We sell parts online for model aircraft, small robots and door locks, and too many plastic-geared servos come back with stripped teeth.
We want our own 9 g class micro servo with metal gears, ready to fit from the bag.

1. Volume: 300,000 a year.
2. It drops into existing panels: opening 23.5 x 12 mm, two 2 mm screws 27.6 mm apart on the centre line, output axis 5.85 mm from the middle toward the lead.
3. Apart from the lead, it is at most 36 mm long, 17 mm deep below the mounting face and 14 mm high above it.
4. At most 14 g without the lead.
5. It takes our horns: 3.9 mm, 15-tooth micro spline with an M2 centre screw. Customers push them on with up to 30 N.
6. 180 degrees of travel on a 0.5 to 2.5 ms pulse every 20 ms. The host supplies 4.8 to 6 V and up to 1.2 A.
7. 60 degrees in 0.11 s, unloaded, at 4.8 V. Stall torque 0.2 N m at 6 V. It holds 0.5 kg at 10 mm radius for long periods.
8. No more than 2.5 degrees of play at the horn.
9. Customers turn the horn to its end by hand and let locks stall. Neither may ruin the servo.
10. A lead of at least 150 mm with the three-way, 2.54 mm servo plug. It withstands a 15 N tug.
11. Dry use only. It survives a 1 m drop in its mailing bag.
12. The maker is a small-drives firm with stamping, die casting, sintering, moulding, precision turning, gear cutting and electronics assembly, and the usual suppliers of motors, magnets, sensors, springs and fasteners.

**Design reasoning**

## What the horn asks of a very small motor

A brushed motor that fits the 12 mm opening, 8 x 10 mm in section, gives 20,000 rpm and 1.1 mN m at 4.8 V. Lead and drive electronics leave about 1.05 mN m, or 1.31 at 6 V. Sixty degrees in 0.11 s is 91 rpm, so the reduction may be at most 220:1. With an assumed efficiency of 0.7, stall torque asks for 0.2 / (0.00131 x 0.7) = 218:1. The window is narrower than the uncertainty of that efficiency, so I take about 217:1, just below it.

The other loads are a 30 N push along the shaft, about 20 N across it from a 10 mm horn at stall, and the full torque against an end stop.

## Four stages on two axes

Three equal stages would need 6:1 each. With an 8-tooth pinion at module 0.3, our finest hob, each wheel would have 48 teeth and measure 14.4 mm at the pitch circle, too wide for the opening. Four stages work: 32/7 x 32/8 x 31/9 x 31/9 = 216.9.

Four stages in a row would put the end axes 5.865 + 3 x 6 = 23.9 mm apart, longer than the opening. So the train folds back and forth between the output axis and one fixed pin, 6.0 mm apart, with the motor 5.865 mm beyond the pin. The wheels overlap in plan and stand 0.25 mm apart in height.

The pinions have positive profile shift, +0.45 to +0.55, close to what 7 to 9 teeth need to avoid undercut. The wheels have -0.45 or -0.5, which keeps the largest at 9.94 mm across and leaves about 0.6 mm of case wall beside it.

## Teeth that survive a stall

Torque at 6 V stall grows from 1.3 mN m at the motor to 5.5, 20, 63 and 200. Faces grow with it: 0.6 mm on the two thin wheels, 1.0 on the thick wheel and 2.5 on the output gear. The last mesh carries 0.2 N m / 4.37 mm = 46 N. Taken at the tip of one output tooth, its 41 N tangential part bends the root to 41 x 0.59 / (2.5 x 0.45² / 6), about 290 MPa. That is close to the 300 MPa at which half-hard brass yields, so the output gear is of cold-drawn steel, which yields at about 400 but is slower to hob. By the same sum the thick wheel, with 63 / 4.37 = 14 N on its 1.0 mm face, sees about 225 MPa in brass, which makes it the weak link by a little.

The output gear is pressed on the knurls of sensor shaft and stop pin. Their grip grows with the depth of the bite and with the yield stress, so 0.04 mm of overlap in steel holds about as well as 0.05 would in brass: 0.04 x 400 = 16 against 0.05 x 300 = 15. The pressing is to be tested.

A compound gear cut from one piece would leave the hob no run-out between pinion and wheel. Each is therefore a free-cutting brass wheel pressed on the turned-down teeth of a pinion. The pinions are phosphor bronze, because they run directly on steel. At this volume all are turned from bar and hobbed.

A slip clutch would protect the teeth from blows, but I find no height for one in the stack as drawn. A hard knock on the horn can still strip them. The brief leaves 14 - 12.5 = 1.5 mm above, where a clutch must be worked out.

## One shaft for output and sensor

The servo must know the horn's angle. A magnet and sensing chip would not wear, but the board lies more than 10 mm below the gear deck, so they would need a second board or a longer shaft, and still a lower bearing. A 5 kilohm potentiometer brings that bearing with it. Its hardened 1.5 mm shaft is pressed 4 mm into the output gear, and the second gear runs freely on the same shaft.

The upper bearing is a bronze bush, 4.0 mm in the bore and 1.5 long. A ball bearing of 4 x 7 x 2 mm would reach 0.5 mm lower, into the path of the stop pin, whose head passes 0.2 below the bush. With the loads of horn and output gear opposed, and leaving out the second gear, which relieves it a little, the potentiometer's nose takes about 27 N. The shaft then sees 27 x 3.7 / 0.33 = 300 MPa, which hardened steel bears.

## Pushed horns and forced ends

A push on the horn goes from the output gear to the second gear and into a collar on the deck. A pull goes from the gear's hub into the bush. The wiper floats 0.3 mm each way, further than the 0.15 of end play, so it carries neither.

The potentiometer has no end stops to break. A headed steel pin in the output wheel meets ribs in the top cover at 95 degrees each way, 5 beyond the commanded travel. At 6 V stall the pin presses with 0.2 N m / 3.25 mm = 62 N. A cup in the rib spreads this over about 1.7 x 1.1 mm, or 33 MPa; moist PA6 yields at about 40.

## A case in three storeys

Two halves split along the shafts would divide every bearing seat across a joint. Three stacked mouldings keep each seat whole, and put those of motor, gear pin and potentiometer in one deck, with the gears above it. The body is 23.34 x 11.64 mm at its widest, which leaves 0.08 mm at each end of the panel opening.

All three are PA6, which fills thin walls and takes thread-forming screws. Walls are generally 0.9 mm, with draft along the shaft so that the moulds open straight. In the deck, the seats of motor and potentiometer are each held in a 0.05 mm zone, measured from the gear pin's seat. Four 1 mm screws from below clamp the stack: 18 mm long at the motor end, and 16 at the lead end, where the base slopes.

## Board and lead

The board lies under the motor, 0.3 mm clear of its brush cap. Motor tabs and potentiometer legs are soldered straight into it, so no wires run between them. It is to carry a controller, a 3.3 V regulator and a bridge of four MOSFETs rated at 5 A, against 0.94 A at 6 V stall. These are not in the model yet; 1.2 mm is free below it.

The lead leaves low through the sloped end. A tongue on the middle case squeezes its 1.2 mm wires to about 1.0 against an edge of the bottom cover, so that a tug does not go straight to the solder.

## Building it and opening it

Gear pin, potentiometer and motor go into the middle case; the motor is glued. The three compound gears drop in from above. The potentiometer is centred, its shaft's tail rests on an anvil, and the output gear is pressed on until it meets the second pinion. The board, with its lead, is soldered from below. After greasing, the covers and screws close the case. Four screws reopen it for inspection, but motor and sensor are not made to be exchanged.

## Check against the brief

- **Volume:** moulding, bar turning and hobbing suit 300,000 a year.
- **Panel and horn:** met at nominal size; screw pitch, axis and spline are as given, and the body has 0.16 mm of play along the opening. Moist PA6, 0.7% longer, takes all of that up, so the fit needs the other resin named below.
- **Size:** met; 32 mm long, 14.6 below the mounting face and 12.5 above, where 36, 17 and 14 are allowed.
- **Mass:** about 12 g by estimate; to be weighed.
- **Travel and supply:** 180 degrees, met between stops 190 apart; the pulse rests on the firmware, to be tested. Stall at 6 V draws 0.94 A, within the 1.2 A. A reversal at full speed would briefly draw more, up to 2 x 0.94 = 1.9 A, so the controller first brakes the motor to a stop by shorting it in the bridge, which takes nothing from the host; to be tested.
- **Speed:** 60 / 553 = 0.108 s, with little reserve, 1.4%, for the train's drag; to be tested. A motor winding of fewer turns must add speed and torque, within the 1.2 A.
- **Stall torque:** 0.00131 x 216.9 x 0.7 = 0.199 N m, just under the target at an assumed efficiency; to be tested with the new winding.
- **Holding:** 0.5 kg at 10 mm is 0.049 N m, under a third of stall at 4.8 V; heating to be tested.
- **Play:** estimated at about 2 degrees with average pieces, so the loosest may exceed 2.5; to be tested. Each servo is therefore measured before packing, and those above 2.5 are kept back.
- **Horn push:** 30 N on 5.8 mm² of collar is about 5 MPa. The deck over the sensor, taken at its thinnest, 1.25 mm, as a beam 9.7 long and 9.2 wide, bends at about 30, also under 40; met.
- **Forced ends and stalls:** the sensor is safe from the end stops, but a hand can press harder on the ribs than a stall does: 30 N at 10 mm makes 50 MPa, so they need a steel facing; to be tested. Tooth stress has little margin, repeated stalls may dent the brass, and a blow can strip it, so the thick wheel must be of steel too. No fuse ends a long stall, which puts 6 x 0.94 = 5.6 W of heat into the servo; to be tested. The controller therefore cuts the motor to a holding current when the horn stays short of its command; delay and current are to be found by test.
- **Lead:** 180 mm, met; the 15 N tug is to be tested, and the tongue lowered if the wires slip.
- **Dry use:** met with plain, unsealed seams.
- **Drop:** to be tested.

One more weak spot is the moulded gear centres. The first stage has a contact ratio of 1.2, and 1.1 with its centres 0.05 mm wide. With a zone of 0.1 mm for each seat, two seats at opposite edges would put the centres 0.1 wide, and it would fall just below 1. If they were 0.1 too close instead, the wheel's tips would touch the pinion's roots, since only 5.865 - 4.97 - 0.84 = 0.055 mm is free. The zones are therefore 0.05 mm and measured from the gear pin's seat, so that the centres are at most 0.025 out, which asks for a finer mould. With 0.01 for the motor's play in its seat, 0.055 - 0.025 - 0.01 = 0.02 mm then stays free at the tips for run-out, and the contact ratio stays above 1.1 while the case is dry. Nylon also swells with moisture, by about 0.7% at 50% humidity: the centres grow by 0.04 and the ratio falls to about 1. The case therefore needs a resin that takes up less water, such as PBT, and damp-conditioned samples belong in the test.

design.py (build123d, millimetres) builds the pieces and their assembly, and ends with product, the parts list, where each made piece names the folder of its shop programs. Its other words: bodies: what moves as one, the first standing still; joins: how the copies of a body hold; joints: a tree, each at 0 in the pose drawn; couples: gears, screws, belts and cables; cables: drawn only; order: each copy with the way it comes from, and how far; show: about six seconds of the product at work; yearly: how many are made in a year; spec: the ratings, loads, sizes and flows of such a product; drives: what moves each axis; tools: tool points with their payload; tolerances: datums, sizes and fits that matter, by piece.

FILE: design.py
"""Metal gear micro servo, 9 g class: three-piece case, four spur stages, potentiometer feedback."""
import functools
import math

from build123d import *


# Case; z = 0 is the base, +x runs toward the lead
CASE_RESIN = "PA6"  # nylon, which fills the thin walls beside screws and wheels
CASE_L, CASE_W, CORNER_R, EDGE_R, BLEND_R = 23.2, 11.5, 0.9, 0.3, 0.25
LOWER_SEAM, UPPER_SEAM, DECK_TOP, TOWER_TOP = 6.4, 14.6, 20.0, 23.3
DRAFT, BASE_DRAFT = 0.5, 1.0
WALL, TOWER_WALL, LEAD_IN, INSIDE_R = 0.9, 0.7, 0.3, 0.25
FIT, PLAY = 0.05, 0.2  # a side on what locates, and between what must not touch
SEAM_FLARE = (UPPER_SEAM - LOWER_SEAM) * math.tan(math.radians(DRAFT))
SEAM_L, SEAM_W = CASE_L + 2 * SEAM_FLARE, CASE_W + 2 * SEAM_FLARE

# Top cover; the tabs are the mounting face: two 2 mm screws beside a 23.5 x 12 opening
TAB_SPAN, TAB_T, TAB_R, TAB_HOLE, TAB_PITCH = 32.0, 1.4, 1.8, 2.1, 27.6
TOWER_D, LOBE_D = 11.3, 6.4
COLLAR_D, COLLAR_TOP_D, COLLAR_H, COLLAR_BORE = 5.5, 4.6, 0.6, 4.15
KNOB_D, KNOB_H, KNOB_DRAFT = 1.9, 1.2, 6
LABEL_X, LABEL_L, LABEL_W, LABEL_DEPTH = -7.8, 5.6, 9.4, 0.1
DIMPLE_D, DIMPLE_DEPTH, PIP_D = 1.3, 0.15, 0.6
SEAT_D, BOSS_D = 6.8, 2.8  # ring round the bush, and bosses of the gear pin
STOP_RIB_T, STOP_CUP = 1.1, 0.6  # what stands behind the stop pin, and the depth of its cup
WHEEL_ROOM_D, WHEEL_ROOM_TOP = 10.25, 18.2

# Middle case
DECK_Z = UPPER_SEAM - WALL  # underside of the gear deck
POT_Z = UPPER_SEAM - 1.5  # its underside over the sensor, where it bears a push on the horn
RIB_T, LIP_H = 0.8, 0.6
WELL_Z, PAD_H = UPPER_SEAM - 0.25, 0.15  # well of the first wheel, and the thrust pad in it
THRUST_D, THRUST_ARC = 4.2, 240  # thrust collar under the second gear, open toward the first wheel
KEY_W, KEY_H, STANDOFF_W = 0.8, 0.8, 1.2  # keys and the board's stand-offs, which enter the bottom cover

# Bottom cover
BASE_STEP = 0.25  # it is this much shorter at the motor end
SLOPE_X, SLOPE_ANGLE = 6.7, 25
POCKET_R, SEAT_LOW, SEAT_HIGH = 1.0, 0.7, 2.6
NOTCH_W, SADDLE_X, SADDLE_Z = 3.8, 10.4, 2.1
TONGUE_Z, NOTCH_DRAFT = 2.85, 2  # the tongue closes the notch and squeezes the lead to 1.0 on the saddle
BASE_T, LEDGE_R = 0.8, 1.7

# Case screws, thread-forming; the longer pair sits on the low seats, so that all four grip 3.5 deep
SCREW_X, SCREW_Y, SCREW_D, SCREW_HEAD_D, SCREW_HEAD_H = 10.4, 4.75, 1.0, 1.7, 0.65
SHORT_SCREW, LONG_SCREW, SCREW_PITCH, SCREW_CLEAR, SCREW_PILOT, PILOT_TOP, POST_R = 16, 18, 0.35, 1.1, 0.8, 19.25, 1.1
CORNERS = [(x, y) for x in (-SCREW_X, SCREW_X) for y in (-SCREW_Y, SCREW_Y)]

# Gears as (teeth, shift, tip diameter, backlash): 32/7 x 32/8 x 31/9 x 31/9 = 216.9
MODULE = 0.3
PRESSURE_ANGLE, BACKLASH, ROOT_R = 20, 0.015, 0.1
FAST_BACKLASH = 0.045  # the two fast stages, whose play hardly reaches the horn, have room for the moulded centres
# The wheels' tips are long, so that the teeth stay in mesh when the centres are wide
MOTOR_PINION, PINION, WHEEL = (7, 0.55, 2.92, BACKLASH), (8, 0.5, 3.22, BACKLASH), (32, -0.5, 9.94, FAST_BACKLASH)
STOUT_PINION, STOUT_WHEEL = (9, 0.45, 3.52, BACKLASH), (31, -0.45, 9.66, BACKLASH)
CENTRES = MODULE * (PINION[0] + WHEEL[0]) / 2
MOTOR_CENTRES = MODULE * ((MOTOR_PINION[0] + WHEEL[0]) / 2 + MOTOR_PINION[1] + WHEEL[1])

# Axes
OUTPUT_X = 5.85
PIN_X = OUTPUT_X - CENTRES
MOTOR_X = PIN_X - MOTOR_CENTRES
SEAT_POSITION = 0.05  # the zone in which the seats of potentiometer and motor must lie, measured from the gear pin's seat
TRAVEL, OVERTRAVEL = 90, 5  # each way; the stops lie beyond the controller's range

# Compound gears: a brass wheel pressed on the turned-down teeth of a pinion, whose lands grip like a knurl
PINION_ALLOY = "phosphor bronze"  # harder than the wheels, and its own bearing on the steel pins
THIN_T, THICK_T, WHEEL_BORE = 0.6, 1.0, 2.5
PRESS, RUN_PLAY, BREAK, MOUTH = 0.03, 0.02, 0.1, 0.15  # MOUTH: the lead-in of a bore whose wall has no room for more
SPIGOT_BAND = "js7"  # the spigots are held evenly about their size, so that the loosest wheel still grips at stall
PINION_PLAY = RUN_PLAY + 0.02  # before the wheel is pressed on, which closes the bore under it
END_PLAY, WHEEL_GAP = 0.15, 0.25  # each stack may lift by the one, and the wheels stand apart by the other
GEAR1_Z = WELL_Z + PAD_H
GEAR2_Z = GEAR1_Z + THIN_T + WHEEL_GAP
GEAR3_Z = GEAR2_Z + THIN_T + WHEEL_GAP
OUTPUT_Z, OUTPUT_FACE = GEAR3_Z + THICK_T + WHEEL_GAP, 2.5
BOSS_Z = OUTPUT_Z + OUTPUT_FACE + WHEEL_GAP  # underside of the ribs and the boss in the tower
# The third gear stands on the first, and the output gear on the second, which hands a push on the horn to the deck
PINION1_L, PINION2_L, PINION3_L = GEAR3_Z - GEAR1_Z, OUTPUT_Z - GEAR2_Z, BOSS_Z - END_PLAY - GEAR3_Z
MOTOR_PINION_Z, MOTOR_PINION_L, MOTOR_PINION_BORE = GEAR1_Z - FIT, 1.4, 0.985
PIN_D, PIN_L, PIN_Z, PIN_TOP = 1.2, 10.0, 12.6, 23.0  # the gear pin is pressed into the deck, and snug in its seat under the knob

# Output gear, from its underside; the horn's face is the 3.9 mm 15-tooth micro spline with an M2 screw
SHAFT_TOP = 27.1
OUTPUT_L = SHAFT_TOP - OUTPUT_Z
SPLINE_D, SPLINE_TEETH, SPLINE_L, SPLINE_DEPTH, SPLINE_CHAMFER = 3.9, 15, 2.5, 0.18, 0.25
FLUTE_D = 1.2  # round-bottomed flutes
NECK_D, NECK_L = 3.4, 0.5
HORN_THREAD, HORN_PITCH, HORN_DEPTH, HORN_SINK = 2.0, 0.4, 4.0, 2.4
HORN_DRILL, HORN_DRILL_DEPTH = 1.6, 5.2
SOCKET_D = 1.46  # pressed on the knurl of the sensor shaft, so that gear and shaft are one beam on two bearings
STOP_R, STOP_D, STOP_L, STOP_HOLE, STOP_HEAD_D = 3.25, 1.2, 2.3, 1.16, 1.8
BUSH_D, BUSH_BORE, BUSH_Z, BUSH_L, BUSH_PRESS = 4.8, 4.0, 21.5, 1.5, 0.05  # knurled outside
JOURNAL_D, HUB_D, HUB_Z = BUSH_BORE - RUN_PLAY, 4.6, BUSH_Z - END_PLAY - OUTPUT_Z
STOP_HEAD_H = HUB_Z - OUTPUT_FACE - FIT  # the head passes under the ring round the bush

# Motor, a flat-sided 8 x 10 can, 12 long over its rear bearing; its plastic brush cap stands proud of the steel
MOTOR_D, MOTOR_FLATS, MOTOR_L, MOTOR_CAP, CAP_PROUD, CAN_T = 10.0, 8.0, 10.6, 1.4, 0.4, 0.3
NOSE_D, NOSE_H, TAIL_D, TAIL_H, MOTOR_SHAFT, MOTOR_PLAY = 4.0, 0.65, 2.4, 1.4, 1.0, 0.01
MOTOR_TAB_Y, MOTOR_TAB_W, MOTOR_TAB_L = 3.2, 0.8, 1.6
BULKHEAD_X = MOTOR_X + MOTOR_FLATS / 2 + FIT + SEAM_FLARE + RIB_T / 2

# Board, clear of the motor on two stand-offs and the shoulders of the sensor's legs; the bridge faces the base
BOARD_T, BOARD_W, BOARD_X0, BOARD_X1, BOARD_CUT, BOARD_GAP = 0.8, 9.2, -10.2, 7.6, 1.6, 0.3
BOARD_TOP = DECK_Z - MOTOR_L - BOARD_GAP
BOARD_Z = BOARD_TOP - BOARD_T
TAIL_HOLE, TAB_PAD_HOLE, SENSOR_PAD_HOLE = 2.8, 1.0, 0.8
LEAD_PAD_X, LEAD_PAD_PITCH, LEAD_PAD_HOLE = 6.3, 1.4, 0.6

# Potentiometer: its nose is pressed into the deck and bears the shaft, two hooks keep it there, and its legs reach the board
POT_D, POT_H, POT_NOSE_D, POT_NOSE_H, POT_PRESS = 8.6, 3.5, 2.6, 1.25, 0.04
POT_SHAFT, POT_GRIP, POT_TAIL = 1.5, 4.0, 0.3  # how far the shaft enters the output gear, and stands out at the back
WIPER_D, WIPER_T, WIPER_Z, WIPER_FLOAT = 4.8, 1.0, -1.75, 0.3  # the wiper is sprung, and floats further each way than the gear can
HOOK_Y, HOOK_W, HOOK_T, BARB, BARB_H, SLOT_W = 3.9, 1.5, 0.45, 0.35, 0.55, 1.0
POT_LEG_X, POT_LEG_PITCH, POT_LEG_W, POT_LEG_T, POT_TIP_W, POT_TIP_L = -1.75, 2.0, 1.1, 0.3, 0.55, 1.4

# Lead and plug: the radio-control plug with three sockets at 2.54
WIRE_D = 1.2
PLUG_X, PLUG_Y, LOOP_X, LOOP_R = 51.0, 0.0, 94.0, 15.0
PLUG_L, PLUG_W, PLUG_T, PLUG_PITCH, PLUG_WAY = 14.0, 7.9, 2.7, 2.54, 3.0

BOTTOM = (Align.CENTER, Align.CENTER, Align.MIN)
TOP = (Align.CENTER, Align.CENTER, Align.MAX)


def level(z):
    return Plane.XY.offset(z)


def polar(radius, angle):
    return radius * math.cos(angle), radius * math.sin(angle)


@functools.cache
def gear_outline(gear):
    """Involute teeth, the first on +x."""
    teeth, shift, tip_d, backlash = gear
    alpha = math.radians(PRESSURE_ANGLE)
    base, root, tip = MODULE * teeth / 2 * math.cos(alpha), MODULE * (teeth / 2 - 1.25 + shift), tip_d / 2

    def half_angle(radius):
        roll = math.acos(min(base / radius, 1))
        at_pitch = (math.pi / 2 + 2 * shift * math.tan(alpha) - backlash / MODULE) / teeth
        return at_pitch + math.tan(alpha) - alpha - math.tan(roll) + roll

    start = max(base, root)
    radii = [start + (tip - start) * k / 4 for k in range(5)]
    with BuildSketch() as tooth:
        with BuildLine():
            left = Spline([polar(r, half_angle(r)) for r in radii])
            right = Spline([polar(r, -half_angle(r)) for r in radii])
            ThreePointArc(left @ 1, (tip, 0), right @ 1)
            Polyline(left @ 0, polar(root - MODULE, half_angle(start)), polar(root - MODULE, -half_angle(start)), right @ 0)
        make_face()
    with BuildSketch() as outline:
        Circle(root)
        with PolarLocations(0, teeth):
            add(tooth.sketch)
        fillet(outline.vertices().filter_by(lambda v: abs(math.hypot(v.X, v.Y) - root) < 1e-4), ROOT_R)
    return outline.sketch


def bore(diameter, depth, lead_in=LEAD_IN):
    """A hole from z = 0 upward, with a lead-in at its mouth."""
    with BuildPart() as hole:
        Cylinder(diameter / 2, depth, align=BOTTOM)
        Cone(diameter / 2 + lead_in / 2, diameter / 2, lead_in, align=BOTTOM)
    return hole.part


def corner_blocks(radius, root, tip, corners=CORNERS):
    """Drafted blocks from height root to tip that fill the case's corners; at the tip they have this radius about the screws."""
    grown = radius + abs(tip - root) * math.tan(math.radians(DRAFT))
    with BuildPart() as block:
        with BuildSketch(level(root)):
            RectangleRounded(2 * (grown + POST_R), 2 * (grown + POST_R), grown)
        extrude(amount=tip - root)
        draft([face for face in block.faces() if abs(face.normal_at().Z) < 0.5], level(root), math.copysign(DRAFT, tip - root))
    with BuildPart() as blocks:
        with Locations([(x + math.copysign(POST_R, x), y + math.copysign(POST_R, y)) for x, y in corners]):
            add(block.part)
    return blocks.part


def tower_body(z, height, inset=0.0):
    """The two-lobed tower with its draft, or the room that far inside it."""
    with BuildPart() as tower:
        with BuildSketch(level(z)) as outline:
            with Locations((OUTPUT_X, 0)):
                Circle(TOWER_D / 2 - inset)
            with Locations(((OUTPUT_X + PIN_X) / 2, 0)):
                SlotCenterToCenter(OUTPUT_X - PIN_X, LOBE_D - 2 * inset)
            fillet(outline.vertices().filter_by_position(Axis.X, PIN_X + 0.1, OUTPUT_X), EDGE_R + inset)
        extrude(amount=height)
        draft(tower.faces().sort_by(Axis.Z)[1:-1], level(z), DRAFT)
        fillet(tower.edges().group_by(Axis.Z)[-1], EDGE_R)
    return tower.part


def dimple():
    """A shallow ring round a pip, open toward +z."""
    with BuildPart() as ring:
        with BuildSketch(Plane.XZ):
            Polygon((PIP_D / 2 - 0.05, 0), (PIP_D / 2, -DIMPLE_DEPTH), (DIMPLE_D / 2 - 0.1, -DIMPLE_DEPTH), (DIMPLE_D / 2, 0), align=None)
        revolve(axis=Axis.Z)
    return ring.part


def inside_corners(room, mouth):
    """The room's outward edges, where the moulding's walls, posts and ribs meet; it is open at height mouth."""
    corners = []
    for solid in room.solids():
        faces = solid.faces()
        for edge in solid.edges().filter_by(lambda edge: abs(edge.center().Z - mouth) > FIT):
            normals = [face.normal_at(edge @ 0.5) for face in faces if edge in face.edges()]
            across = normals[0] - normals[-1]
            if across.length > 0.2 and not solid.is_inside(edge @ 0.5 + across / 100):
                corners.append(edge)
    return corners


@functools.cache
def top_cover_skin():
    with BuildPart() as tabs:
        with BuildSketch(level(UPPER_SEAM)):
            RectangleRounded(TAB_SPAN, CASE_W, TAB_R)
        extrude(amount=TAB_T, taper=DRAFT)
        fillet(tabs.edges().group_by(Axis.Z)[-1], EDGE_R / 2)
    with BuildPart() as body:
        with BuildSketch(level(UPPER_SEAM)):
            RectangleRounded(CASE_L, CASE_W, CORNER_R)
        extrude(amount=DECK_TOP - UPPER_SEAM, taper=DRAFT)
        fillet(body.edges().group_by(Axis.Z)[-1], EDGE_R)
    # blends at the roots of the tabs
    with BuildPart() as blends:
        add(body.part)
        with Locations((0, 0, UPPER_SEAM)):
            Box(TAB_SPAN, 2 * CASE_W, TAB_T, align=BOTTOM)
        fillet(blends.faces().filter_by(Axis.Z).sort_by(Axis.Z)[1].inner_wires()[0].edges(), BLEND_R)
        with Locations((0, 0, UPPER_SEAM)):
            Box(CASE_L + 2 * CORNER_R, CASE_W - 2 * BLEND_R, TAB_T + 2 * BLEND_R, align=BOTTOM, mode=Mode.INTERSECT)
    with BuildPart() as skin:
        add([body.part, tabs.part, blends.part])
        add(tower_body(DECK_TOP - 2 * EDGE_R, TOWER_TOP - DECK_TOP + 2 * EDGE_R))
        # collar round the shaft
        with Locations((OUTPUT_X, 0, TOWER_TOP)):
            Cone(COLLAR_D / 2, COLLAR_TOP_D / 2, COLLAR_H, align=BOTTOM)
        fillet(skin.edges().group_by(Axis.Z)[-1], EDGE_R)
        # knob over the gear pin
        with BuildSketch(level(TOWER_TOP)):
            with Locations((PIN_X, 0)):
                Circle(KNOB_D / 2)
        extrude(amount=KNOB_H, taper=KNOB_DRAFT)
        fillet(skin.edges().group_by(Axis.Z)[-1], EDGE_R / 2)
        fillet(skin.edges().filter_by_position(Axis.Z, TOWER_TOP - FIT, TOWER_TOP + FIT).sort_by_distance((PIN_X, 0, TOWER_TOP))[0], BLEND_R)
        # label recess with its dimple
        with BuildSketch(level(DECK_TOP)):
            with Locations((LABEL_X, 0)):
                RectangleRounded(LABEL_L, LABEL_W, CORNER_R)
        extrude(amount=-LABEL_DEPTH, mode=Mode.SUBTRACT)
        with Locations((LABEL_X, 0, DECK_TOP - LABEL_DEPTH)):
            add(dimple(), mode=Mode.SUBTRACT)
    return skin.part


@functools.cache
def make_top_cover():
    ceiling, roof = DECK_TOP - WALL, TOWER_TOP - WALL
    ends = {side: Location((OUTPUT_X, 0), side * (TRAVEL + OVERTRAVEL)) for side in (1, -1)}
    stops = {side: end * Location((0, side * (STOP_HEAD_D / 2 - STOP_CUP))) for side, end in ends.items()}
    # gear room with the screw posts
    with BuildPart() as room:
        with BuildSketch(level(UPPER_SEAM)):
            Rectangle(CASE_L - 2 * WALL, CASE_W - 2 * WALL)
        extrude(amount=ceiling - UPPER_SEAM, taper=DRAFT)
        add(corner_blocks(POST_R, ceiling, UPPER_SEAM), mode=Mode.SUBTRACT)
        fillet(inside_corners(room, UPPER_SEAM), INSIDE_R)
    with BuildPart() as cover:
        add(top_cover_skin())
        add(room.part, mode=Mode.SUBTRACT)
        add(tower_body(WHEEL_ROOM_TOP, roof - WHEEL_ROOM_TOP, TOWER_WALL), mode=Mode.SUBTRACT)
        # the walls are eased beside the wheels
        with Locations([(x, 0, UPPER_SEAM) for x in (PIN_X, OUTPUT_X)]):
            Cone(WHEEL_ROOM_D / 2, WHEEL_ROOM_D / 2 - FIT, WHEEL_ROOM_TOP - UPPER_SEAM, align=BOTTOM, mode=Mode.SUBTRACT)
        # ring round the bush, two stop ribs, and the boss of the gear pin with its web
        with BuildSketch(level(BOSS_Z)):
            with Locations((OUTPUT_X, 0)):
                Circle(SEAT_D / 2)
            for side, stop in stops.items():
                with Locations(stop):
                    Rectangle(TOWER_D / 2 - TOWER_WALL + FIT, STOP_RIB_T + STOP_CUP, align=(Align.MIN, Align.MIN if side > 0 else Align.MAX))
            with Locations((PIN_X, 0)):
                Circle(BOSS_D / 2)
                Rectangle(OUTPUT_X - PIN_X - BUSH_D / 2, WALL, align=(Align.MIN, Align.CENTER))
        extrude(amount=roof - BOSS_Z)
        # track of the stop pin, under the bush's ring, with a cup for its head in each rib
        with BuildSketch(level(BOSS_Z)):
            with Locations((OUTPUT_X, 0)):
                Circle(STOP_R + STOP_HEAD_D / 2 + PLAY)
            for side, stop in stops.items():
                with Locations(stop):
                    Rectangle(TOWER_D, TOWER_D, align=(Align.MIN, Align.MIN if side > 0 else Align.MAX), mode=Mode.SUBTRACT)
            with Locations([end * Location((STOP_R, 0)) for end in ends.values()]):
                Circle((STOP_HEAD_D + RUN_PLAY) / 2)
            with Locations((OUTPUT_X, 0)):
                Circle((BUSH_D + PLAY) / 2)
        extrude(amount=BUSH_Z - BOSS_Z, mode=Mode.SUBTRACT)
        # seat of the bush, closed all round over its whole length, and bore of the collar
        with Locations((OUTPUT_X, 0, BUSH_Z)):
            add(bore(BUSH_D, BUSH_L, MOUTH), mode=Mode.SUBTRACT)
            Cylinder(COLLAR_BORE / 2, SHAFT_TOP - BUSH_Z, align=BOTTOM, mode=Mode.SUBTRACT)
        # seat of the gear pin
        with Locations((PIN_X, 0, BOSS_Z)):
            add(bore(PIN_D, PIN_TOP - BOSS_Z), mode=Mode.SUBTRACT)
        # pilot holes of the case screws
        with Locations([(x, y, UPPER_SEAM) for x, y in CORNERS]):
            add(bore(SCREW_PILOT, PILOT_TOP - UPPER_SEAM), mode=Mode.SUBTRACT)
        # mounting holes
        with Locations([(x, 0, UPPER_SEAM) for x in (-TAB_PITCH / 2, TAB_PITCH / 2)]):
            Cylinder(TAB_HOLE / 2, TAB_T, align=BOTTOM, mode=Mode.SUBTRACT)
    return cover.part


@functools.cache
def middle_case_skin():
    room_l, room_w = CASE_L - 2 * (WALL + FIT), CASE_W - 2 * (WALL + FIT)
    with BuildPart() as skin:
        with BuildSketch(level(LOWER_SEAM)):
            RectangleRounded(SEAM_L, SEAM_W, CORNER_R + SEAM_FLARE)
        extrude(amount=UPPER_SEAM - LOWER_SEAM, taper=DRAFT)
        # lips that locate the top cover
        with BuildSketch(level(UPPER_SEAM)):
            with GridLocations(room_l - RIB_T, 0, 2, 1):
                RectangleRounded(RIB_T, 2 * (SCREW_Y - POST_R - FIT), INSIDE_R)
            with Locations([(MOTOR_X - 1, side * (room_w - RIB_T) / 2) for side in (1, -1)]):
                RectangleRounded(NOSE_D, RIB_T, INSIDE_R)
        extrude(amount=LIP_H, taper=DRAFT)
        chamfer(skin.edges().group_by(Axis.Z)[-1], LEAD_IN / 2)
        # well of the first wheel, with the thrust pad and the seat of the gear pin
        with Locations((PIN_X, 0, WELL_Z)):
            Cylinder(WHEEL_ROOM_D / 2, UPPER_SEAM - WELL_Z, align=BOTTOM, mode=Mode.SUBTRACT)
            Cylinder(BOSS_D / 2, PAD_H, align=BOTTOM)
        with Locations(Location((PIN_X, 0, GEAR1_Z), (180, 0, 0))):
            add(bore(PIN_D - PRESS, GEAR1_Z - PIN_Z), mode=Mode.SUBTRACT)
        # thrust collar under the second gear
        with Locations(Location((OUTPUT_X, 0, UPPER_SEAM), -THRUST_ARC / 2)):
            Cylinder(THRUST_D / 2, GEAR2_Z - UPPER_SEAM, THRUST_ARC, align=None)
    return skin.part


def lead_notch(floor, x0, x1, play=0.0):
    """The notch in the bottom cover's end from x0 to x1, or with play the tongue that fills it."""
    height, half = LOWER_SEAM - floor, NOTCH_W / 2 - play
    flare, lean = (height * math.tan(math.radians(angle)) for angle in (NOTCH_DRAFT, BASE_DRAFT))
    half += (floor - SADDLE_Z) * flare / height
    with BuildPart() as notch:
        with BuildSketch(Plane.XZ):
            Polygon((x0 + lean, floor), (x1 - lean, floor), (x1, LOWER_SEAM), (x0, LOWER_SEAM), align=None)
        extrude(amount=NOTCH_W, both=True)
        with BuildSketch(Plane.YZ):
            Polygon((-half, floor), (half, floor), (half + flare, LOWER_SEAM), (-half - flare, LOWER_SEAM), align=None)
        extrude(amount=SEAM_L, mode=Mode.INTERSECT)
    return notch.part


@functools.cache
def make_middle_case():
    depth = DECK_Z - LOWER_SEAM
    flare = depth * math.tan(math.radians(DRAFT))
    pocket = MOTOR_FLATS / 2 + FIT + flare
    key_x, key_y = SCREW_X - POST_R - FIT - RIB_T / 2, SEAM_W / 2 - WALL - FIT - KEY_W / 2
    # rooms of motor and sensor
    with BuildPart() as room:
        with BuildSketch(level(LOWER_SEAM)):
            Rectangle(SEAM_L - 2 * WALL, SEAM_W - 2 * WALL)
        extrude(amount=depth, taper=DRAFT)
        with BuildSketch(level(LOWER_SEAM)):
            with Locations((MOTOR_X, 0)):
                Circle(MOTOR_D / 2 + FIT + flare)
                Rectangle(MOTOR_FLATS, SEAM_W, mode=Mode.INTERSECT)
        extrude(amount=depth, taper=DRAFT)
        # screw posts
        add(corner_blocks(POST_R, DECK_Z, LOWER_SEAM), mode=Mode.SUBTRACT)
        # bulkhead and rib on the motor's flats, ribs that carry the keys
        with BuildSketch(level(DECK_Z)):
            with Locations((BULKHEAD_X, 0)):
                Rectangle(RIB_T + 2 * flare, SEAM_W)
            with Locations((MOTOR_X - pocket + flare, 0)):
                Rectangle(2 * WALL, RIB_T + 2 * flare, align=(Align.MAX, Align.CENTER))
            with Locations([(key_x + RIB_T / 2, side * (key_y + KEY_W / 2)) for side in (1, -1)]):
                Rectangle(2 * (RIB_T + flare), 2 * (KEY_W + flare))
        extrude(amount=-depth, taper=DRAFT, mode=Mode.SUBTRACT)
        # the deck is thicker over the sensor
        with Locations((BULKHEAD_X, 0, POT_Z)):
            Box(SEAM_L, SEAM_W, DECK_Z - POT_Z, align=(Align.MIN, Align.CENTER, Align.MIN), mode=Mode.SUBTRACT)
        # boss under the gear pin
        with BuildSketch(level(DECK_Z)):
            with Locations((PIN_X, 0)):
                Circle(BOSS_D / 2)
        extrude(amount=PIN_Z - WALL - DECK_Z, taper=DRAFT, mode=Mode.SUBTRACT)
        fillet(inside_corners(room, LOWER_SEAM), INSIDE_R)
    with BuildPart() as case:
        add(middle_case_skin())
        add(room.part, mode=Mode.SUBTRACT)
        # keys that locate the bottom cover
        with BuildSketch(level(LOWER_SEAM)):
            with GridLocations(0, 2 * key_y, 1, 2), Locations((key_x, 0)):
                RectangleRounded(RIB_T, KEY_W, INSIDE_R)
        extrude(amount=-KEY_H, taper=DRAFT)
        chamfer(case.edges().group_by(Axis.Z)[0], LEAD_IN / 2)
        # tongue that pinches the lead
        add(lead_notch(TONGUE_Z, SEAM_L / 2 - WALL, SEAM_L / 2, FIT))
        fillet(case.edges().group_by(Axis.Z)[0].filter_by(Axis.Y), EDGE_R / 2)
        # stand-offs of the board, which also key the bottom cover
        with BuildSketch(level(LOWER_SEAM)):
            with GridLocations(0, 2 * key_y + KEY_W - STANDOFF_W, 1, 2), Locations((BULKHEAD_X, 0)):
                RectangleRounded(RIB_T, STANDOFF_W, INSIDE_R)
        extrude(amount=BOARD_TOP - LOWER_SEAM, taper=DRAFT)
        chamfer(case.edges().group_by(Axis.Z)[0], BREAK)
        # pilots of motor and potentiometer, slots for its hooks
        with Locations((MOTOR_X, 0, DECK_Z)):
            add(bore(NOSE_D + RUN_PLAY, WALL, MOUTH), mode=Mode.SUBTRACT)
        with Locations((OUTPUT_X, 0, POT_Z)):
            add(bore(POT_NOSE_D - POT_PRESS, GEAR2_Z - POT_Z), mode=Mode.SUBTRACT)
        with Locations([(OUTPUT_X, side * (HOOK_Y + FIT - SLOT_W / 2), POT_Z) for side in (1, -1)]):
            Box(HOOK_W + 2 * FIT, SLOT_W, UPPER_SEAM - POT_Z, align=BOTTOM, mode=Mode.SUBTRACT)
        # ways of the case screws
        with Locations([(x, y, LOWER_SEAM) for x, y in CORNERS]):
            Cone(SCREW_CLEAR / 2 + SEAM_FLARE, SCREW_CLEAR / 2, UPPER_SEAM - LOWER_SEAM, align=BOTTOM, mode=Mode.SUBTRACT)
    return case.part


def slope_wedge(inset=0.0):
    """All that lies under the sloped end of the base, or under a face that far inside it."""
    angle = math.radians(SLOPE_ANGLE)
    x = SLOPE_X - inset * math.tan(angle / 2)
    with BuildPart() as wedge:
        with BuildSketch(Plane.XZ):
            Polygon((x, inset), (CASE_L, inset), (CASE_L, inset + (CASE_L - x) * math.tan(angle)), align=None)
        extrude(amount=CASE_W, both=True)
    return wedge.part


@functools.cache
def bottom_cover_skin():
    with BuildPart() as skin:
        with BuildSketch(level(LOWER_SEAM)):
            with Locations((BASE_STEP / 2, 0)):
                RectangleRounded(SEAM_L - BASE_STEP, SEAM_W, CORNER_R + SEAM_FLARE)
        extrude(amount=-LOWER_SEAM, taper=BASE_DRAFT)
        add(slope_wedge(), mode=Mode.SUBTRACT)
        # pockets for the screw heads
        for corners, seat in ((CORNERS[:2], SEAT_LOW), (CORNERS[2:], SEAT_HIGH)):
            add(corner_blocks(POCKET_R, 0, seat, corners), mode=Mode.SUBTRACT)
        rim = skin.edges().filter_by(lambda edge: edge.center().Z < SEAT_HIGH and edge.length > 2.8 and abs(edge.center().X - SLOPE_X) > 0.1)
        fillet(rim, EDGE_R / 2)
        with Locations(Rotation(180, 0, 0)):
            add(dimple(), mode=Mode.SUBTRACT)
    return skin.part


@functools.cache
def make_bottom_cover():
    depth = LOWER_SEAM - BASE_T
    # room of the board
    with BuildPart() as room:
        with BuildSketch(level(LOWER_SEAM)):
            with Locations((BASE_STEP / 2, 0)):
                Rectangle(SEAM_L - BASE_STEP - 2 * WALL, SEAM_W - 2 * WALL)
        extrude(amount=-depth, taper=DRAFT)
        add(slope_wedge(BASE_T), mode=Mode.SUBTRACT)
        # screw posts
        add(corner_blocks(POST_R, BASE_T, LOWER_SEAM), mode=Mode.SUBTRACT)
        fillet(inside_corners(room, LOWER_SEAM), INSIDE_R)
        # the walls are eased beside the motor, and thickened round the deep pockets
        with BuildSketch(level(LOWER_SEAM)):
            with Locations((MOTOR_X, 0)):
                Circle(MOTOR_D / 2 + 3 * FIT)
                Rectangle(MOTOR_FLATS, CASE_W, mode=Mode.INTERSECT)
        extrude(amount=BOARD_Z + PLAY - LOWER_SEAM, taper=DRAFT)
        add(corner_blocks(LEDGE_R, BASE_T, SEAT_HIGH + WALL, CORNERS[2:]), mode=Mode.SUBTRACT)
        # ledges that back the board
        add(corner_blocks(LEDGE_R, BASE_T, BOARD_Z - PLAY, CORNERS[:2]), mode=Mode.SUBTRACT)
        with BuildSketch(level(BASE_T)):
            with Locations([(BULKHEAD_X, y) for y in (-SCREW_Y, SCREW_Y)]):
                Rectangle(RIB_T, 2 * RIB_T)
        extrude(amount=BOARD_Z - PLAY - BASE_T, mode=Mode.SUBTRACT)
    with BuildPart() as cover:
        add(bottom_cover_skin())
        add(room.part, mode=Mode.SUBTRACT)
        # notch for the lead, which lies on a saddle and leaves through the slope
        add(lead_notch(SADDLE_Z, SLOPE_X, CASE_L), mode=Mode.SUBTRACT)
        with Locations((SADDLE_X, 0, SADDLE_Z)):
            Box(2 * WALL, NOTCH_W, WALL, align=(Align.MIN, Align.CENTER, Align.MAX), mode=Mode.SUBTRACT)
        fillet(cover.edges().sort_by_distance((SADDLE_X, 0, SADDLE_Z))[0], EDGE_R / 2)
        with Locations([(x, y, 0) for x, y in CORNERS]):
            Cone(SCREW_CLEAR / 2, SCREW_CLEAR / 2 + SEAM_FLARE, LOWER_SEAM, align=BOTTOM, mode=Mode.SUBTRACT)
    return cover.part


def wheel(gear, thickness):
    with BuildPart() as part:
        extrude(gear_outline(gear), amount=thickness)
        with Locations((0, 0, thickness)):
            CounterSinkHole(WHEEL_BORE / 2, WHEEL_BORE / 2 + BREAK, counter_sink_angle=90)
    return part.part


def make_thin_wheel():
    return wheel(WHEEL, THIN_T)


def make_thick_wheel():
    return wheel(STOUT_WHEEL, THICK_T)


def pinion_profile(gear, length, wheel_t):
    """The blank as (radius, z): the spigot of the wheel, then the tips."""
    spigot, tip = (WHEEL_BORE + PRESS) / 2, gear[2] / 2
    return [(spigot - BREAK, 0), (spigot, BREAK), (spigot, wheel_t), (tip, wheel_t), (tip, length)]


def pinion(gear, length, wheel_t, axle):
    with BuildPart() as part:
        extrude(gear_outline(gear), amount=length)
        # the teeth are turned down under the wheel
        with BuildSketch(Plane.XZ):
            Polygon(*pinion_profile(gear, length, wheel_t)[:3], (gear[2], wheel_t), (gear[2], 0), align=None)
        revolve(axis=Axis.Z, mode=Mode.SUBTRACT)
        with Locations(Rotation(180, 0, 0)):
            CounterSinkHole((axle + PINION_PLAY) / 2, (axle + PINION_PLAY) / 2 + MOUTH, counter_sink_angle=90)
    return part.part


def make_first_pinion():
    return pinion(PINION, PINION1_L, THIN_T, PIN_D)


def make_second_pinion():
    return pinion(STOUT_PINION, PINION2_L, THIN_T, POT_SHAFT)


def make_third_pinion():
    return pinion(STOUT_PINION, PINION3_L, THICK_T, PIN_D)


def make_motor_pinion():
    with BuildPart() as part:
        extrude(gear_outline(MOTOR_PINION), amount=MOTOR_PINION_L)
        with Locations(Rotation(180, 0, 0)):
            CounterSinkHole(MOTOR_PINION_BORE / 2, MOTOR_PINION_BORE / 2 + MOUTH, counter_sink_angle=90)
    return part.part


SPLINE_Z = OUTPUT_L - SPLINE_L
NECK_Z = SPLINE_Z - NECK_L


def make_output_gear():
    with BuildPart() as gear:
        extrude(gear_outline(STOUT_WHEEL), amount=OUTPUT_FACE)
        # hub, journal, neck and the blank of the spline
        with BuildSketch(Plane.XZ):
            Polygon((0, OUTPUT_FACE), (HUB_D / 2, OUTPUT_FACE), (HUB_D / 2, HUB_Z), (JOURNAL_D / 2, HUB_Z),
                    (JOURNAL_D / 2, NECK_Z - BREAK), (NECK_D / 2, NECK_Z), (NECK_D / 2, SPLINE_Z),
                    (SPLINE_D / 2, SPLINE_Z + SPLINE_CHAMFER), (SPLINE_D / 2, OUTPUT_L - SPLINE_CHAMFER),
                    (SPLINE_D / 2 - SPLINE_CHAMFER, OUTPUT_L), (0, OUTPUT_L), align=None)
        revolve(axis=Axis.Z)
        with BuildSketch(level(SPLINE_Z)):
            with PolarLocations(SPLINE_D / 2 - SPLINE_DEPTH + FLUTE_D / 2, SPLINE_TEETH):
                Circle(FLUTE_D / 2)
        extrude(amount=SPLINE_L, mode=Mode.SUBTRACT)
        # thread of the horn screw
        with Locations((0, 0, OUTPUT_L)):
            CounterSinkHole(HORN_THREAD / 2, HORN_SINK / 2, HORN_DEPTH, 90)
            Hole(HORN_DRILL / 2, HORN_DRILL_DEPTH)
        # socket of the sensor shaft, and hole of the stop pin
        with Locations(Rotation(180, 0, 0)):
            CounterSinkHole(SOCKET_D / 2, SOCKET_D / 2 + LEAD_IN, counter_sink_angle=90)
        with Locations((STOP_R, 0, OUTPUT_FACE)):
            CounterSinkHole(STOP_HOLE / 2, STOP_HOLE / 2 + BREAK, OUTPUT_FACE, 118)
    return gear.part


def make_output_bush():
    with BuildPart() as bush:
        Cylinder((BUSH_D + BUSH_PRESS) / 2, BUSH_L, align=BOTTOM)
        chamfer(bush.edges().group_by(Axis.Z)[-1], BREAK)
        with Locations(Rotation(180, 0, 0)):
            CounterSinkHole(BUSH_BORE / 2, BUSH_BORE / 2 + BREAK, counter_sink_angle=90)
    return bush.part


def make_gear_pin():
    with BuildPart() as pin:
        Cylinder(PIN_D / 2, PIN_L, align=BOTTOM)
        chamfer(pin.edges().filter_by(GeomType.CIRCLE), LEAD_IN)
    return pin.part


def make_stop_pin():
    """The head's underside, which stops on the output wheel, is z = 0."""
    with BuildPart() as pin:
        Cylinder(STOP_HEAD_D / 2, STOP_HEAD_H, align=BOTTOM)
        chamfer(pin.edges().group_by(Axis.Z)[0], BREAK)
        chamfer(pin.edges().group_by(Axis.Z)[-1], BREAK / 2)
        Cylinder(STOP_D / 2, STOP_L, align=TOP)
        chamfer(pin.edges().group_by(Axis.Z)[0], LEAD_IN)
    return pin.part


def case_screw(length):
    with BuildPart() as screw:
        Cylinder(SCREW_HEAD_D / 2, SCREW_HEAD_H, align=BOTTOM)
        fillet(screw.edges().group_by(Axis.Z)[-1], 0.35)
        Cylinder(SCREW_D / 2, length, align=TOP)
        chamfer(screw.edges().group_by(Axis.Z)[0], 0.2)
        # cross recess
        for plane in (Plane.XZ, Plane.YZ):
            with BuildSketch(plane):
                Polygon((-0.55, SCREW_HEAD_H), (-0.2, 0.15), (0.2, 0.15), (0.55, SCREW_HEAD_H), align=None)
            extrude(amount=0.13, both=True, mode=Mode.SUBTRACT)
    return screw.part


def make_short_screw():
    return case_screw(SHORT_SCREW)


def make_long_screw():
    return case_screw(LONG_SCREW)


def make_motor_can():
    """The front face is z = 0."""
    with BuildPart() as can:
        for inset, length in ((0, MOTOR_L - CAP_PROUD), (CAN_T, MOTOR_L)):
            with BuildSketch():
                Circle(MOTOR_D / 2 - inset)
                Rectangle(MOTOR_FLATS - 2 * inset, MOTOR_D + 1, mode=Mode.INTERSECT)
            extrude(amount=-length)
        chamfer(can.edges().group_by(Axis.Z)[-1], LEAD_IN)
        Cylinder(NOSE_D / 2, NOSE_H, align=BOTTOM)
        chamfer(can.edges().group_by(Axis.Z)[-1], BREAK)
        with Locations((0, 0, -MOTOR_L)):
            Cylinder(TAIL_D / 2, TAIL_H, align=TOP)
            with GridLocations(0, 2 * MOTOR_TAB_Y, 1, 2):
                Box(MOTOR_TAB_W, 0.2, MOTOR_TAB_L, align=TOP)
        # room between the magnets, and the two bearings
        with Locations((0, 0, -0.5)):
            Cylinder(3.4, MOTOR_L - MOTOR_CAP - 0.5, align=TOP, mode=Mode.SUBTRACT)
        Hole((MOTOR_SHAFT + MOTOR_PLAY) / 2)
    return can.part


def make_motor_rotor():
    with BuildPart() as rotor:
        with Locations((0, 0, -MOTOR_L - TAIL_H / 2)):
            Cylinder(MOTOR_SHAFT / 2, MOTOR_L + TAIL_H / 2 + MOTOR_PINION_Z + MOTOR_PINION_L - DECK_Z, align=BOTTOM)
        chamfer(rotor.edges().group_by(Axis.Z)[-1], MOUTH)
        # three-pole armature and commutator
        with BuildSketch(level(-1.5)):
            Circle(3.2)
            with PolarLocations(2.7, 3):
                SlotOverall(2.6, 1.0, mode=Mode.SUBTRACT)
        extrude(amount=-6)
        with Locations((0, 0, -0.6)):
            Cylinder(0.9, MOTOR_L - MOTOR_CAP - 0.7, align=TOP)
    return rotor.part


def make_pot_body():
    """The face that lies on the deck is z = 0."""
    grip, shoulder = UPPER_SEAM - POT_Z + FIT, BOARD_TOP - POT_Z
    tip = shoulder - POT_TIP_L
    with BuildPart() as body:
        Cylinder(POT_D / 2, POT_H, align=TOP)
        Cylinder(POT_NOSE_D / 2, POT_NOSE_H, align=BOTTOM)
        chamfer(body.edges().group_by(Axis.Z)[-1], MOUTH)
        # snap hooks, each free in a notch of the body
        with GridLocations(0, 2 * HOOK_Y, 1, 2):
            Box(HOOK_W + 0.8, 2 * (HOOK_T + BARB + FIT), POT_H - 0.6, align=TOP, mode=Mode.SUBTRACT)
        with BuildSketch(Plane.YZ):
            Polygon((HOOK_Y - HOOK_T, -POT_H), (HOOK_Y, -POT_H), (HOOK_Y, grip), (HOOK_Y + BARB, grip),
                    (HOOK_Y - FIT, grip + BARB_H), (HOOK_Y - HOOK_T, grip + BARB_H), align=None)
            mirror(about=Plane.YZ)
        extrude(amount=HOOK_W / 2, both=True)
        # three stiff legs, each with a shoulder for the board and a pointed tip
        half = [(POT_LEG_W / 2, -POT_H), (POT_LEG_W / 2, shoulder), (POT_TIP_W / 2, shoulder), (POT_TIP_W / 2, tip + LEAD_IN), (BREAK, tip)]
        with BuildSketch(Plane.YZ.offset(POT_LEG_X)):
            with GridLocations(POT_LEG_PITCH, 0, 3, 1):
                Polygon(*((-y, z) for y, z in half), *half[::-1], align=None)
        extrude(amount=POT_LEG_T / 2, both=True)
        # room of the wiper, the bearing in the nose, and the shaft's free way behind it
        with Locations((0, 0, WIPER_Z)):
            Cylinder(WIPER_D / 2 + PLAY, WIPER_T + 2 * WIPER_FLOAT, mode=Mode.SUBTRACT)
        Hole((POT_SHAFT + RUN_PLAY) / 2)
        Cylinder((POT_SHAFT + PLAY) / 2, POT_H, align=TOP, mode=Mode.SUBTRACT)
    return body.part


def make_pot_shaft():
    """The second gear runs on its plain length; the knurl at its end stands no higher, so that this gear passes over it."""
    with BuildPart() as shaft:
        with Locations((0, 0, -POT_H - POT_TAIL)):
            Cylinder(POT_SHAFT / 2, POT_TAIL + POT_H + OUTPUT_Z + POT_GRIP - POT_Z, align=BOTTOM)
        chamfer(shaft.edges().group_by(Axis.Z)[-1], LEAD_IN)
        with Locations((0, 0, WIPER_Z)):
            Cylinder(WIPER_D / 2, WIPER_T)
    return shaft.part


BOARD_OUTLINE = [(BOARD_X0, BOARD_CUT - BOARD_W / 2), (BOARD_X0 + BOARD_CUT, -BOARD_W / 2), (BOARD_X1, -BOARD_W / 2),
                 (BOARD_X1, BOARD_W / 2), (BOARD_X0 + BOARD_CUT, BOARD_W / 2), (BOARD_X0, BOARD_W / 2 - BOARD_CUT)]
MOTOR_PADS = [(MOTOR_X, side * MOTOR_TAB_Y) for side in (-1, 1)]
SENSOR_PADS = [(OUTPUT_X + POT_LEG_X, k * POT_LEG_PITCH) for k in (-1, 0, 1)]
LEAD_PADS = [(LEAD_PAD_X, k * LEAD_PAD_PITCH) for k in (-1, 0, 1)]


def make_control_board():
    with BuildPart() as board:
        with BuildSketch():
            Polygon(*BOARD_OUTLINE, align=None)
            for places, hole in (([(MOTOR_X, 0)], TAIL_HOLE), (MOTOR_PADS, TAB_PAD_HOLE), (SENSOR_PADS, SENSOR_PAD_HOLE), (LEAD_PADS, LEAD_PAD_HOLE)):
                with Locations(places):
                    Circle(hole / 2, mode=Mode.SUBTRACT)
        extrude(amount=BOARD_T)
    return board.part


def make_plug():
    """The wires enter at x = 0; two chamfered edges are its key."""
    with BuildPart() as plug:
        Box(PLUG_L, PLUG_W, PLUG_T, align=(Align.MIN, Align.CENTER, Align.MIN))
        chamfer(plug.edges().filter_by(Axis.X).group_by(Axis.Z)[-1], 0.6)
        # ways of the wires, sockets and latch windows
        for x, length, size in ((0, PLUG_WAY, 1.8), (PLUG_L - 6, 6.0, 0.9)):
            with Locations([(x, k * PLUG_PITCH, PLUG_T / 2) for k in (-1, 0, 1)]):
                Box(length, size, size, align=(Align.MIN, Align.CENTER, Align.CENTER), mode=Mode.SUBTRACT)
        with Locations([(PLUG_L / 2, k * PLUG_PITCH, PLUG_T) for k in (-1, 0, 1)]):
            Box(3.0, 1.3, 0.4, align=TOP, mode=Mode.SUBTRACT)
    return plug.part


def half_pitch(gear):
    return 0, 0, 180 / gear[0]

if __name__ == "__main__":
    thin_wheel, long_screw, short_screw = make_thin_wheel(), make_long_screw(), make_short_screw()
    assembly = Compound(children=[
        Location((0, 0, 0)) * make_middle_case(),  # Middle case-1
        Location((0, 0, 0)) * make_top_cover(),  # Top cover-1
        Location((0, 0, 0)) * make_bottom_cover(),  # Bottom cover-1
        *[Location((x, y, SEAT_LOW), (180, 0, 0)) * long_screw for x, y in CORNERS[:2]],  # Long screw
        *[Location((x, y, SEAT_HIGH), (180, 0, 0)) * short_screw for x, y in CORNERS[2:]],  # Short screw
        Location((MOTOR_X, 0, DECK_Z)) * make_motor_can(),  # Motor can-1
        Location((MOTOR_X, 0, DECK_Z)) * make_motor_rotor(),  # Motor rotor-1
        Location((MOTOR_X, 0, MOTOR_PINION_Z), half_pitch(MOTOR_PINION)) * make_motor_pinion(),  # Motor pinion-1
        Location((PIN_X, 0, PIN_Z)) * make_gear_pin(),  # Gear pin-1
        Location((PIN_X, 0, GEAR1_Z), half_pitch(PINION)) * make_first_pinion(),  # First pinion-1
        Location((PIN_X, 0, GEAR1_Z)) * thin_wheel,  # Thin wheel-1
        Location((OUTPUT_X, 0, GEAR2_Z)) * make_second_pinion(),  # Second pinion-1
        Location((OUTPUT_X, 0, GEAR2_Z)) * thin_wheel,  # Thin wheel-2
        Location((PIN_X, 0, GEAR3_Z)) * make_third_pinion(),  # Third pinion-1
        Location((PIN_X, 0, GEAR3_Z)) * make_thick_wheel(),  # Thick wheel-1
        Location((OUTPUT_X, 0, OUTPUT_Z)) * make_output_gear(),  # Output gear-1
        Location((OUTPUT_X + STOP_R, 0, OUTPUT_Z + OUTPUT_FACE)) * make_stop_pin(),  # Stop pin-1
        Location((OUTPUT_X, 0, BUSH_Z)) * make_output_bush(),  # Output bush-1
        Location((OUTPUT_X, 0, POT_Z)) * make_pot_body(),  # Potentiometer body-1
        Location((OUTPUT_X, 0, POT_Z)) * make_pot_shaft(),  # Potentiometer shaft-1
        Location((0, 0, BOARD_Z)) * make_control_board(),  # Control board-1
        Location((PLUG_X, PLUG_Y, 0), (0, 0, 180)) * make_plug(),  # Plug-1
    ])

MOTOR = "brushed DC motor 8 x 10, 12 long over its rear bearing, plastic brush cap, 4.8 V, 20000 rpm, 1.1 mN m and 0.75 A at stall"
POT = "servo potentiometer 5 kOhm, 210 degrees of track, no end stops, long legs, hardened 1.5 shaft with a knurled end"
MOTOR_STAGE, STAGE, STOUT_STAGE = WHEEL[0] / MOTOR_PINION[0], WHEEL[0] / PINION[0], STOUT_WHEEL[0] / STOUT_PINION[0]
UP, DOWN = [0, 0, 1], [0, 0, -1]
FLOOR = WIRE_D / 2
SEATS = [[x, 0, DECK_Z + LEAD_IN] for x in (PIN_X, OUTPUT_X, MOTOR_X)]


def lead_wire(k, finish):
    """Wire k (-1, 0, 1) of the ribbon, from its pad over the saddle and along the floor to the plug."""
    # the ribbon's middle line: x, y, z, then heading, fall and bank in degrees
    run = [(8.4, 0, 3.3, 0, 12, 0), (10.6, 0, 2.5, 0, 21, 0), (SEAM_L / 2, 0, 2.1, 0, 19, 0),
           (16.5, -1.5, 1.1, -22, 9, 7), (21, -3.2, 0.8, -18, 1, 9), (31.5, -6.2, 0.85, -17, 0, 12), (LOOP_X, PLUG_Y - 2 * LOOP_R, FLOOR, 0, 0, 0),
           (LOOP_X + LOOP_R, PLUG_Y - LOOP_R, FLOOR, 90, 0, 0), (LOOP_X, PLUG_Y, FLOOR, 180, 0, 0), (PLUG_X + 12, PLUG_Y, FLOOR, 180, 0, 0)]
    through = [["case", [*LEAD_PADS[k + 1], BOARD_TOP + FLOOR], [1, 0, 0]]]
    for x, y, z, heading, fall, bank in run:
        aside, rise = polar(k * WIRE_D, math.radians(bank))
        along, across = polar(1, math.radians(heading)), polar(aside, math.radians(heading + 90))
        through.append(["case", [x + across[0], y + across[1], z + rise], [*along, -math.tan(math.radians(fall))]])
    through.append(["case", [PLUG_X - PLUG_WAY, PLUG_Y - k * PLUG_PITCH, PLUG_T / 2], [-1, 0, 0]])
    return {"d": WIRE_D, "finish": finish, "through": through}


def bought_screw(length):
    thread = {"male": True, "d": SCREW_D, "pitch": -SCREW_PITCH, "from": [0, 0, -length / 2], "to": [0, 0, -length]}
    return {"bought": f"thread-forming cross-head screw for plastics 1 x {length}", "material": "steel", "finish": "nickel", "grams": 0.11, "threads": [thread]}


def compound(name, pinion_copy, wheel_copy):
    return {"group": name, "steps": [{"put": [pinion_copy]}, {"put": [wheel_copy], "from": DOWN, "travel": 3}]}


product = {
    "name": "9 g metal gear micro servo",
    "yearly": 300000,
    "pieces": {
        "Top cover": {"folder": "top_cover", "material": CASE_RESIN, "finish": "black plastic"},
        "Middle case": {"folder": "middle_case", "material": CASE_RESIN, "finish": "black plastic"},
        "Bottom cover": {"folder": "bottom_cover", "material": CASE_RESIN, "finish": "black plastic"},
        "Output gear": {"folder": "output_gear", "material": "steel", "finish": "steel"},  # cold-drawn bar, which yields at about 400 MPa
        "Output bush": {"folder": "output_bush", "material": "phosphor bronze", "finish": "bronze"},
        "Thin wheel": {"folder": "thin_wheel", "material": "brass C360", "finish": "brass"},
        "Thick wheel": {"folder": "thick_wheel", "material": "brass C360", "finish": "brass"},
        "First pinion": {"folder": "first_pinion", "material": PINION_ALLOY, "finish": "bronze"},
        "Second pinion": {"folder": "second_pinion", "material": PINION_ALLOY, "finish": "bronze"},
        "Third pinion": {"folder": "third_pinion", "material": PINION_ALLOY, "finish": "bronze"},
        "Motor pinion": {"folder": "motor_pinion", "material": "brass C360", "finish": "brass"},
        "Control board": {"folder": "control_board", "material": "FR4", "finish": "green plastic"},
        "Motor can": {"bought": MOTOR, "material": "steel", "finish": "zinc steel", "grams": 2.3},
        "Motor rotor": {"bought": MOTOR, "material": "steel", "finish": "steel", "grams": 1.0},
        "Potentiometer body": {"bought": POT, "material": "PA6", "finish": "green plastic", "grams": 0.4},
        "Potentiometer shaft": {"bought": POT, "material": "stainless steel 420", "finish": "steel", "grams": 0.2},
        "Gear pin": {"bought": "hardened and ground steel pin 1.2 x 10", "material": "steel", "finish": "steel", "grams": 0.09},
        "Stop pin": {"bought": "hardened knurled steel pin 1.2 x 2.3 with a 1.8 head", "material": "steel", "finish": "steel", "grams": 0.045},
        "Long screw": bought_screw(LONG_SCREW),
        "Short screw": bought_screw(SHORT_SCREW),
        "Plug": {"bought": "three-way servo plug, 2.54 pitch, 6 V 3 A, with crimped sockets", "material": "PA6", "finish": "black plastic", "grams": 0.5},
    },
    "bodies": {
        "case": ["Middle case-1"],
        "output": ["Output gear-1", "Stop pin-1", "Potentiometer shaft-1"],
        "third gear": ["Third pinion-1", "Thick wheel-1"],
        "second gear": ["Second pinion-1", "Thin wheel-2"],
        "first gear": ["First pinion-1", "Thin wheel-1"],
        "rotor": ["Motor rotor-1", "Motor pinion-1"],
    },
    "joins": [
        ["Thin wheel-1", "First pinion-1", "press"],
        ["Thin wheel-2", "Second pinion-1", "press"],
        ["Thick wheel-1", "Third pinion-1", "press"],
        ["Motor pinion-1", "Motor rotor-1", "press"],
        ["Stop pin-1", "Output gear-1", "press"],
        ["Output bush-1", "Top cover-1", "press"],
        ["Output gear-1", "Potentiometer shaft-1", "press"],
        ["Gear pin-1", "Middle case-1", "press"],
        ["Motor can-1", "Middle case-1", "glue"],
        ["Potentiometer body-1", "Middle case-1", "press"],
        ["Potentiometer body-1", "Middle case-1", "snap"],
        ["Control board-1", "Motor can-1", "solder"],
        ["Control board-1", "Potentiometer body-1", "solder"],
    ],
    "joints": [
        {"name": "output", "type": "hinge", "on": "case", "moves": "output", "at": [OUTPUT_X, 0, BUSH_Z], "axis": UP, "range": [-TRAVEL, TRAVEL]},
        {"name": "third gear", "type": "hinge", "on": "case", "moves": "third gear", "at": [PIN_X, 0, GEAR3_Z + 1], "axis": UP},
        # it runs on the potentiometer's shaft, which turns with the output about the same axis
        {"name": "second gear", "type": "hinge", "on": "case", "moves": "second gear", "at": [OUTPUT_X, 0, GEAR2_Z + 1], "axis": UP},
        {"name": "first gear", "type": "hinge", "on": "case", "moves": "first gear", "at": [PIN_X, 0, GEAR1_Z + 1], "axis": UP},
        {"name": "rotor", "type": "hinge", "on": "case", "moves": "rotor", "at": [MOTOR_X, 0, DECK_Z], "axis": UP},
    ],
    "couples": [
        {"follows": "third gear", "drive": "output", "ratio": -STOUT_STAGE, "between": ["Third pinion-1", "Output gear-1"]},
        {"follows": "second gear", "drive": "third gear", "ratio": -STOUT_STAGE, "between": ["Second pinion-1", "Thick wheel-1"]},
        {"follows": "first gear", "drive": "second gear", "ratio": -STAGE, "between": ["First pinion-1", "Thin wheel-2"]},
        {"follows": "rotor", "drive": "first gear", "ratio": -MOTOR_STAGE, "between": ["Motor pinion-1", "Thin wheel-1"]},
    ],
    # At 4.8 V lead and bridge leave 1.05 mN m: x 216.9 x 0.7 = 0.159 N m at stall, a third of it for long; 20000 rpm / 216.9 = 553 degrees a second
    "drives": [{"joint": "output", "by": ["Motor can-1", "Motor rotor-1"], "rated": 0.053, "peak": 0.159, "speed": 553, "brake": False}],
    "tools": [{"on": "Output gear-1", "at": [OUTPUT_X, 0, SHAFT_TOP], "payload_kg": 0.5}],
    # Rails: 4.8 to 6 V from the host by the red and brown wires (28 AWG), 0.95 A at stall; 3.3 V, 5 mA, from the board's regulator (50 mA, 24 V in).
    # Motor: the board's bridge of four MOSFETs (5 A, 12 V, with dead time), by the motor's two tabs, which are soldered into the board.
    # Potentiometer: 3.3 V, ground and the controller's analogue input, by its three legs, which are soldered into the board.
    # Command: a pulse of 0.5 to 2.5 ms every 20 ms on the orange wire. No brake and no stop button: the host cuts the supply.
    # The controller's firmware is taken as given: it ends the travel short of the stops, brakes the motor before a reversal,
    # and cuts a long stall to a holding current
    "cables": [lead_wire(-1, "#5a2e28 plastic"), lead_wire(0, "#d01c24 plastic"), lead_wire(1, "#e07818 plastic")],
    "order": [
        {"put": ["Middle case-1"]},
        {"put": ["Gear pin-1"], "from": UP, "travel": 5},
        {"put": ["Potentiometer body-1", "Potentiometer shaft-1"], "from": DOWN, "travel": 20},
        {"group": "motor", "steps": [{"put": ["Motor can-1", "Motor rotor-1"]}, {"put": ["Motor pinion-1"], "from": UP, "travel": 3}]},
        {"put": ["@motor"], "from": DOWN, "travel": 15},
        compound("first", "First pinion-1", "Thin wheel-1"),
        {"put": ["@first"], "from": UP, "travel": 10},
        compound("second", "Second pinion-1", "Thin wheel-2"),
        {"put": ["@second"], "from": UP, "travel": 10},
        compound("third", "Third pinion-1", "Thick wheel-1"),
        {"put": ["@third"], "from": UP, "travel": 10},
        {"group": "shaft", "steps": [{"put": ["Output gear-1"]}, {"put": ["Stop pin-1"], "from": UP, "travel": 10}]},
        # The sensor is centred and its shaft's tail stands on an anvil, with the wiper in the middle of its float;
        # the gear is pressed down until it meets the second pinion
        {"put": ["@shaft"], "from": UP, "travel": 8},
        {"put": ["Control board-1"], "from": DOWN, "travel": 5},  # over two tabs and three legs, which are soldered from below
        {"put": ["Plug-1"], "from": UP, "travel": 5},  # it comes crimped on the lead, whose other end is soldered into the board beforehand
        {"group": "cover", "steps": [{"put": ["Top cover-1"]}, {"put": ["Output bush-1"], "from": DOWN, "travel": 10}]},
        {"put": ["@cover"], "from": UP, "travel": 15},  # teeth and pins are greased first
        {"put": ["Bottom cover-1"], "from": DOWN, "travel": 8},
        {"put": ["Long screw-1", "Long screw-2", "Short screw-1", "Short screw-2"], "from": DOWN, "travel": 20},
    ],
    "show": [
        {"move": {"output": TRAVEL}, "seconds": 1.2},
        {"move": {"output": -TRAVEL}, "seconds": 2.0},
        {"move": {"output": TRAVEL / 2}, "seconds": 1.4},
        {"move": {"output": -TRAVEL / 2}, "seconds": 0.8},
        {"move": {"output": 0}, "seconds": 0.6},
    ],
    # The seats that set the gears' centres are held closer than the rest of the moulding, from the gear pin's seat; the pinions' spigots have their own band
    "tolerances": {"Middle case": {"datums": [[OUTPUT_X, SCREW_Y, UPPER_SEAM], SEATS[0], SEATS[1]],
                                   "features": [{"at": seat, "position": SEAT_POSITION} for seat in SEATS[1:]]},
                   **{name: {"features": [{"at": [0, 0, THIN_T / 2], "d": WHEEL_BORE + PRESS, "size": SPIGOT_BAND}]}
                      for name in ("First pinion", "Second pinion", "Third pinion")}},
    "spec": {"grams": 12, "volts": 6, "watts": 5,
             "loads": [{"joint": "output", "newton_metres": 0.2},  # stall at 6 V
                       {"on": "Output gear-1", "newtons": 30, "way": DOWN, "at": [OUTPUT_X, 0, SHAFT_TOP]}]},  # a horn is pushed on
}
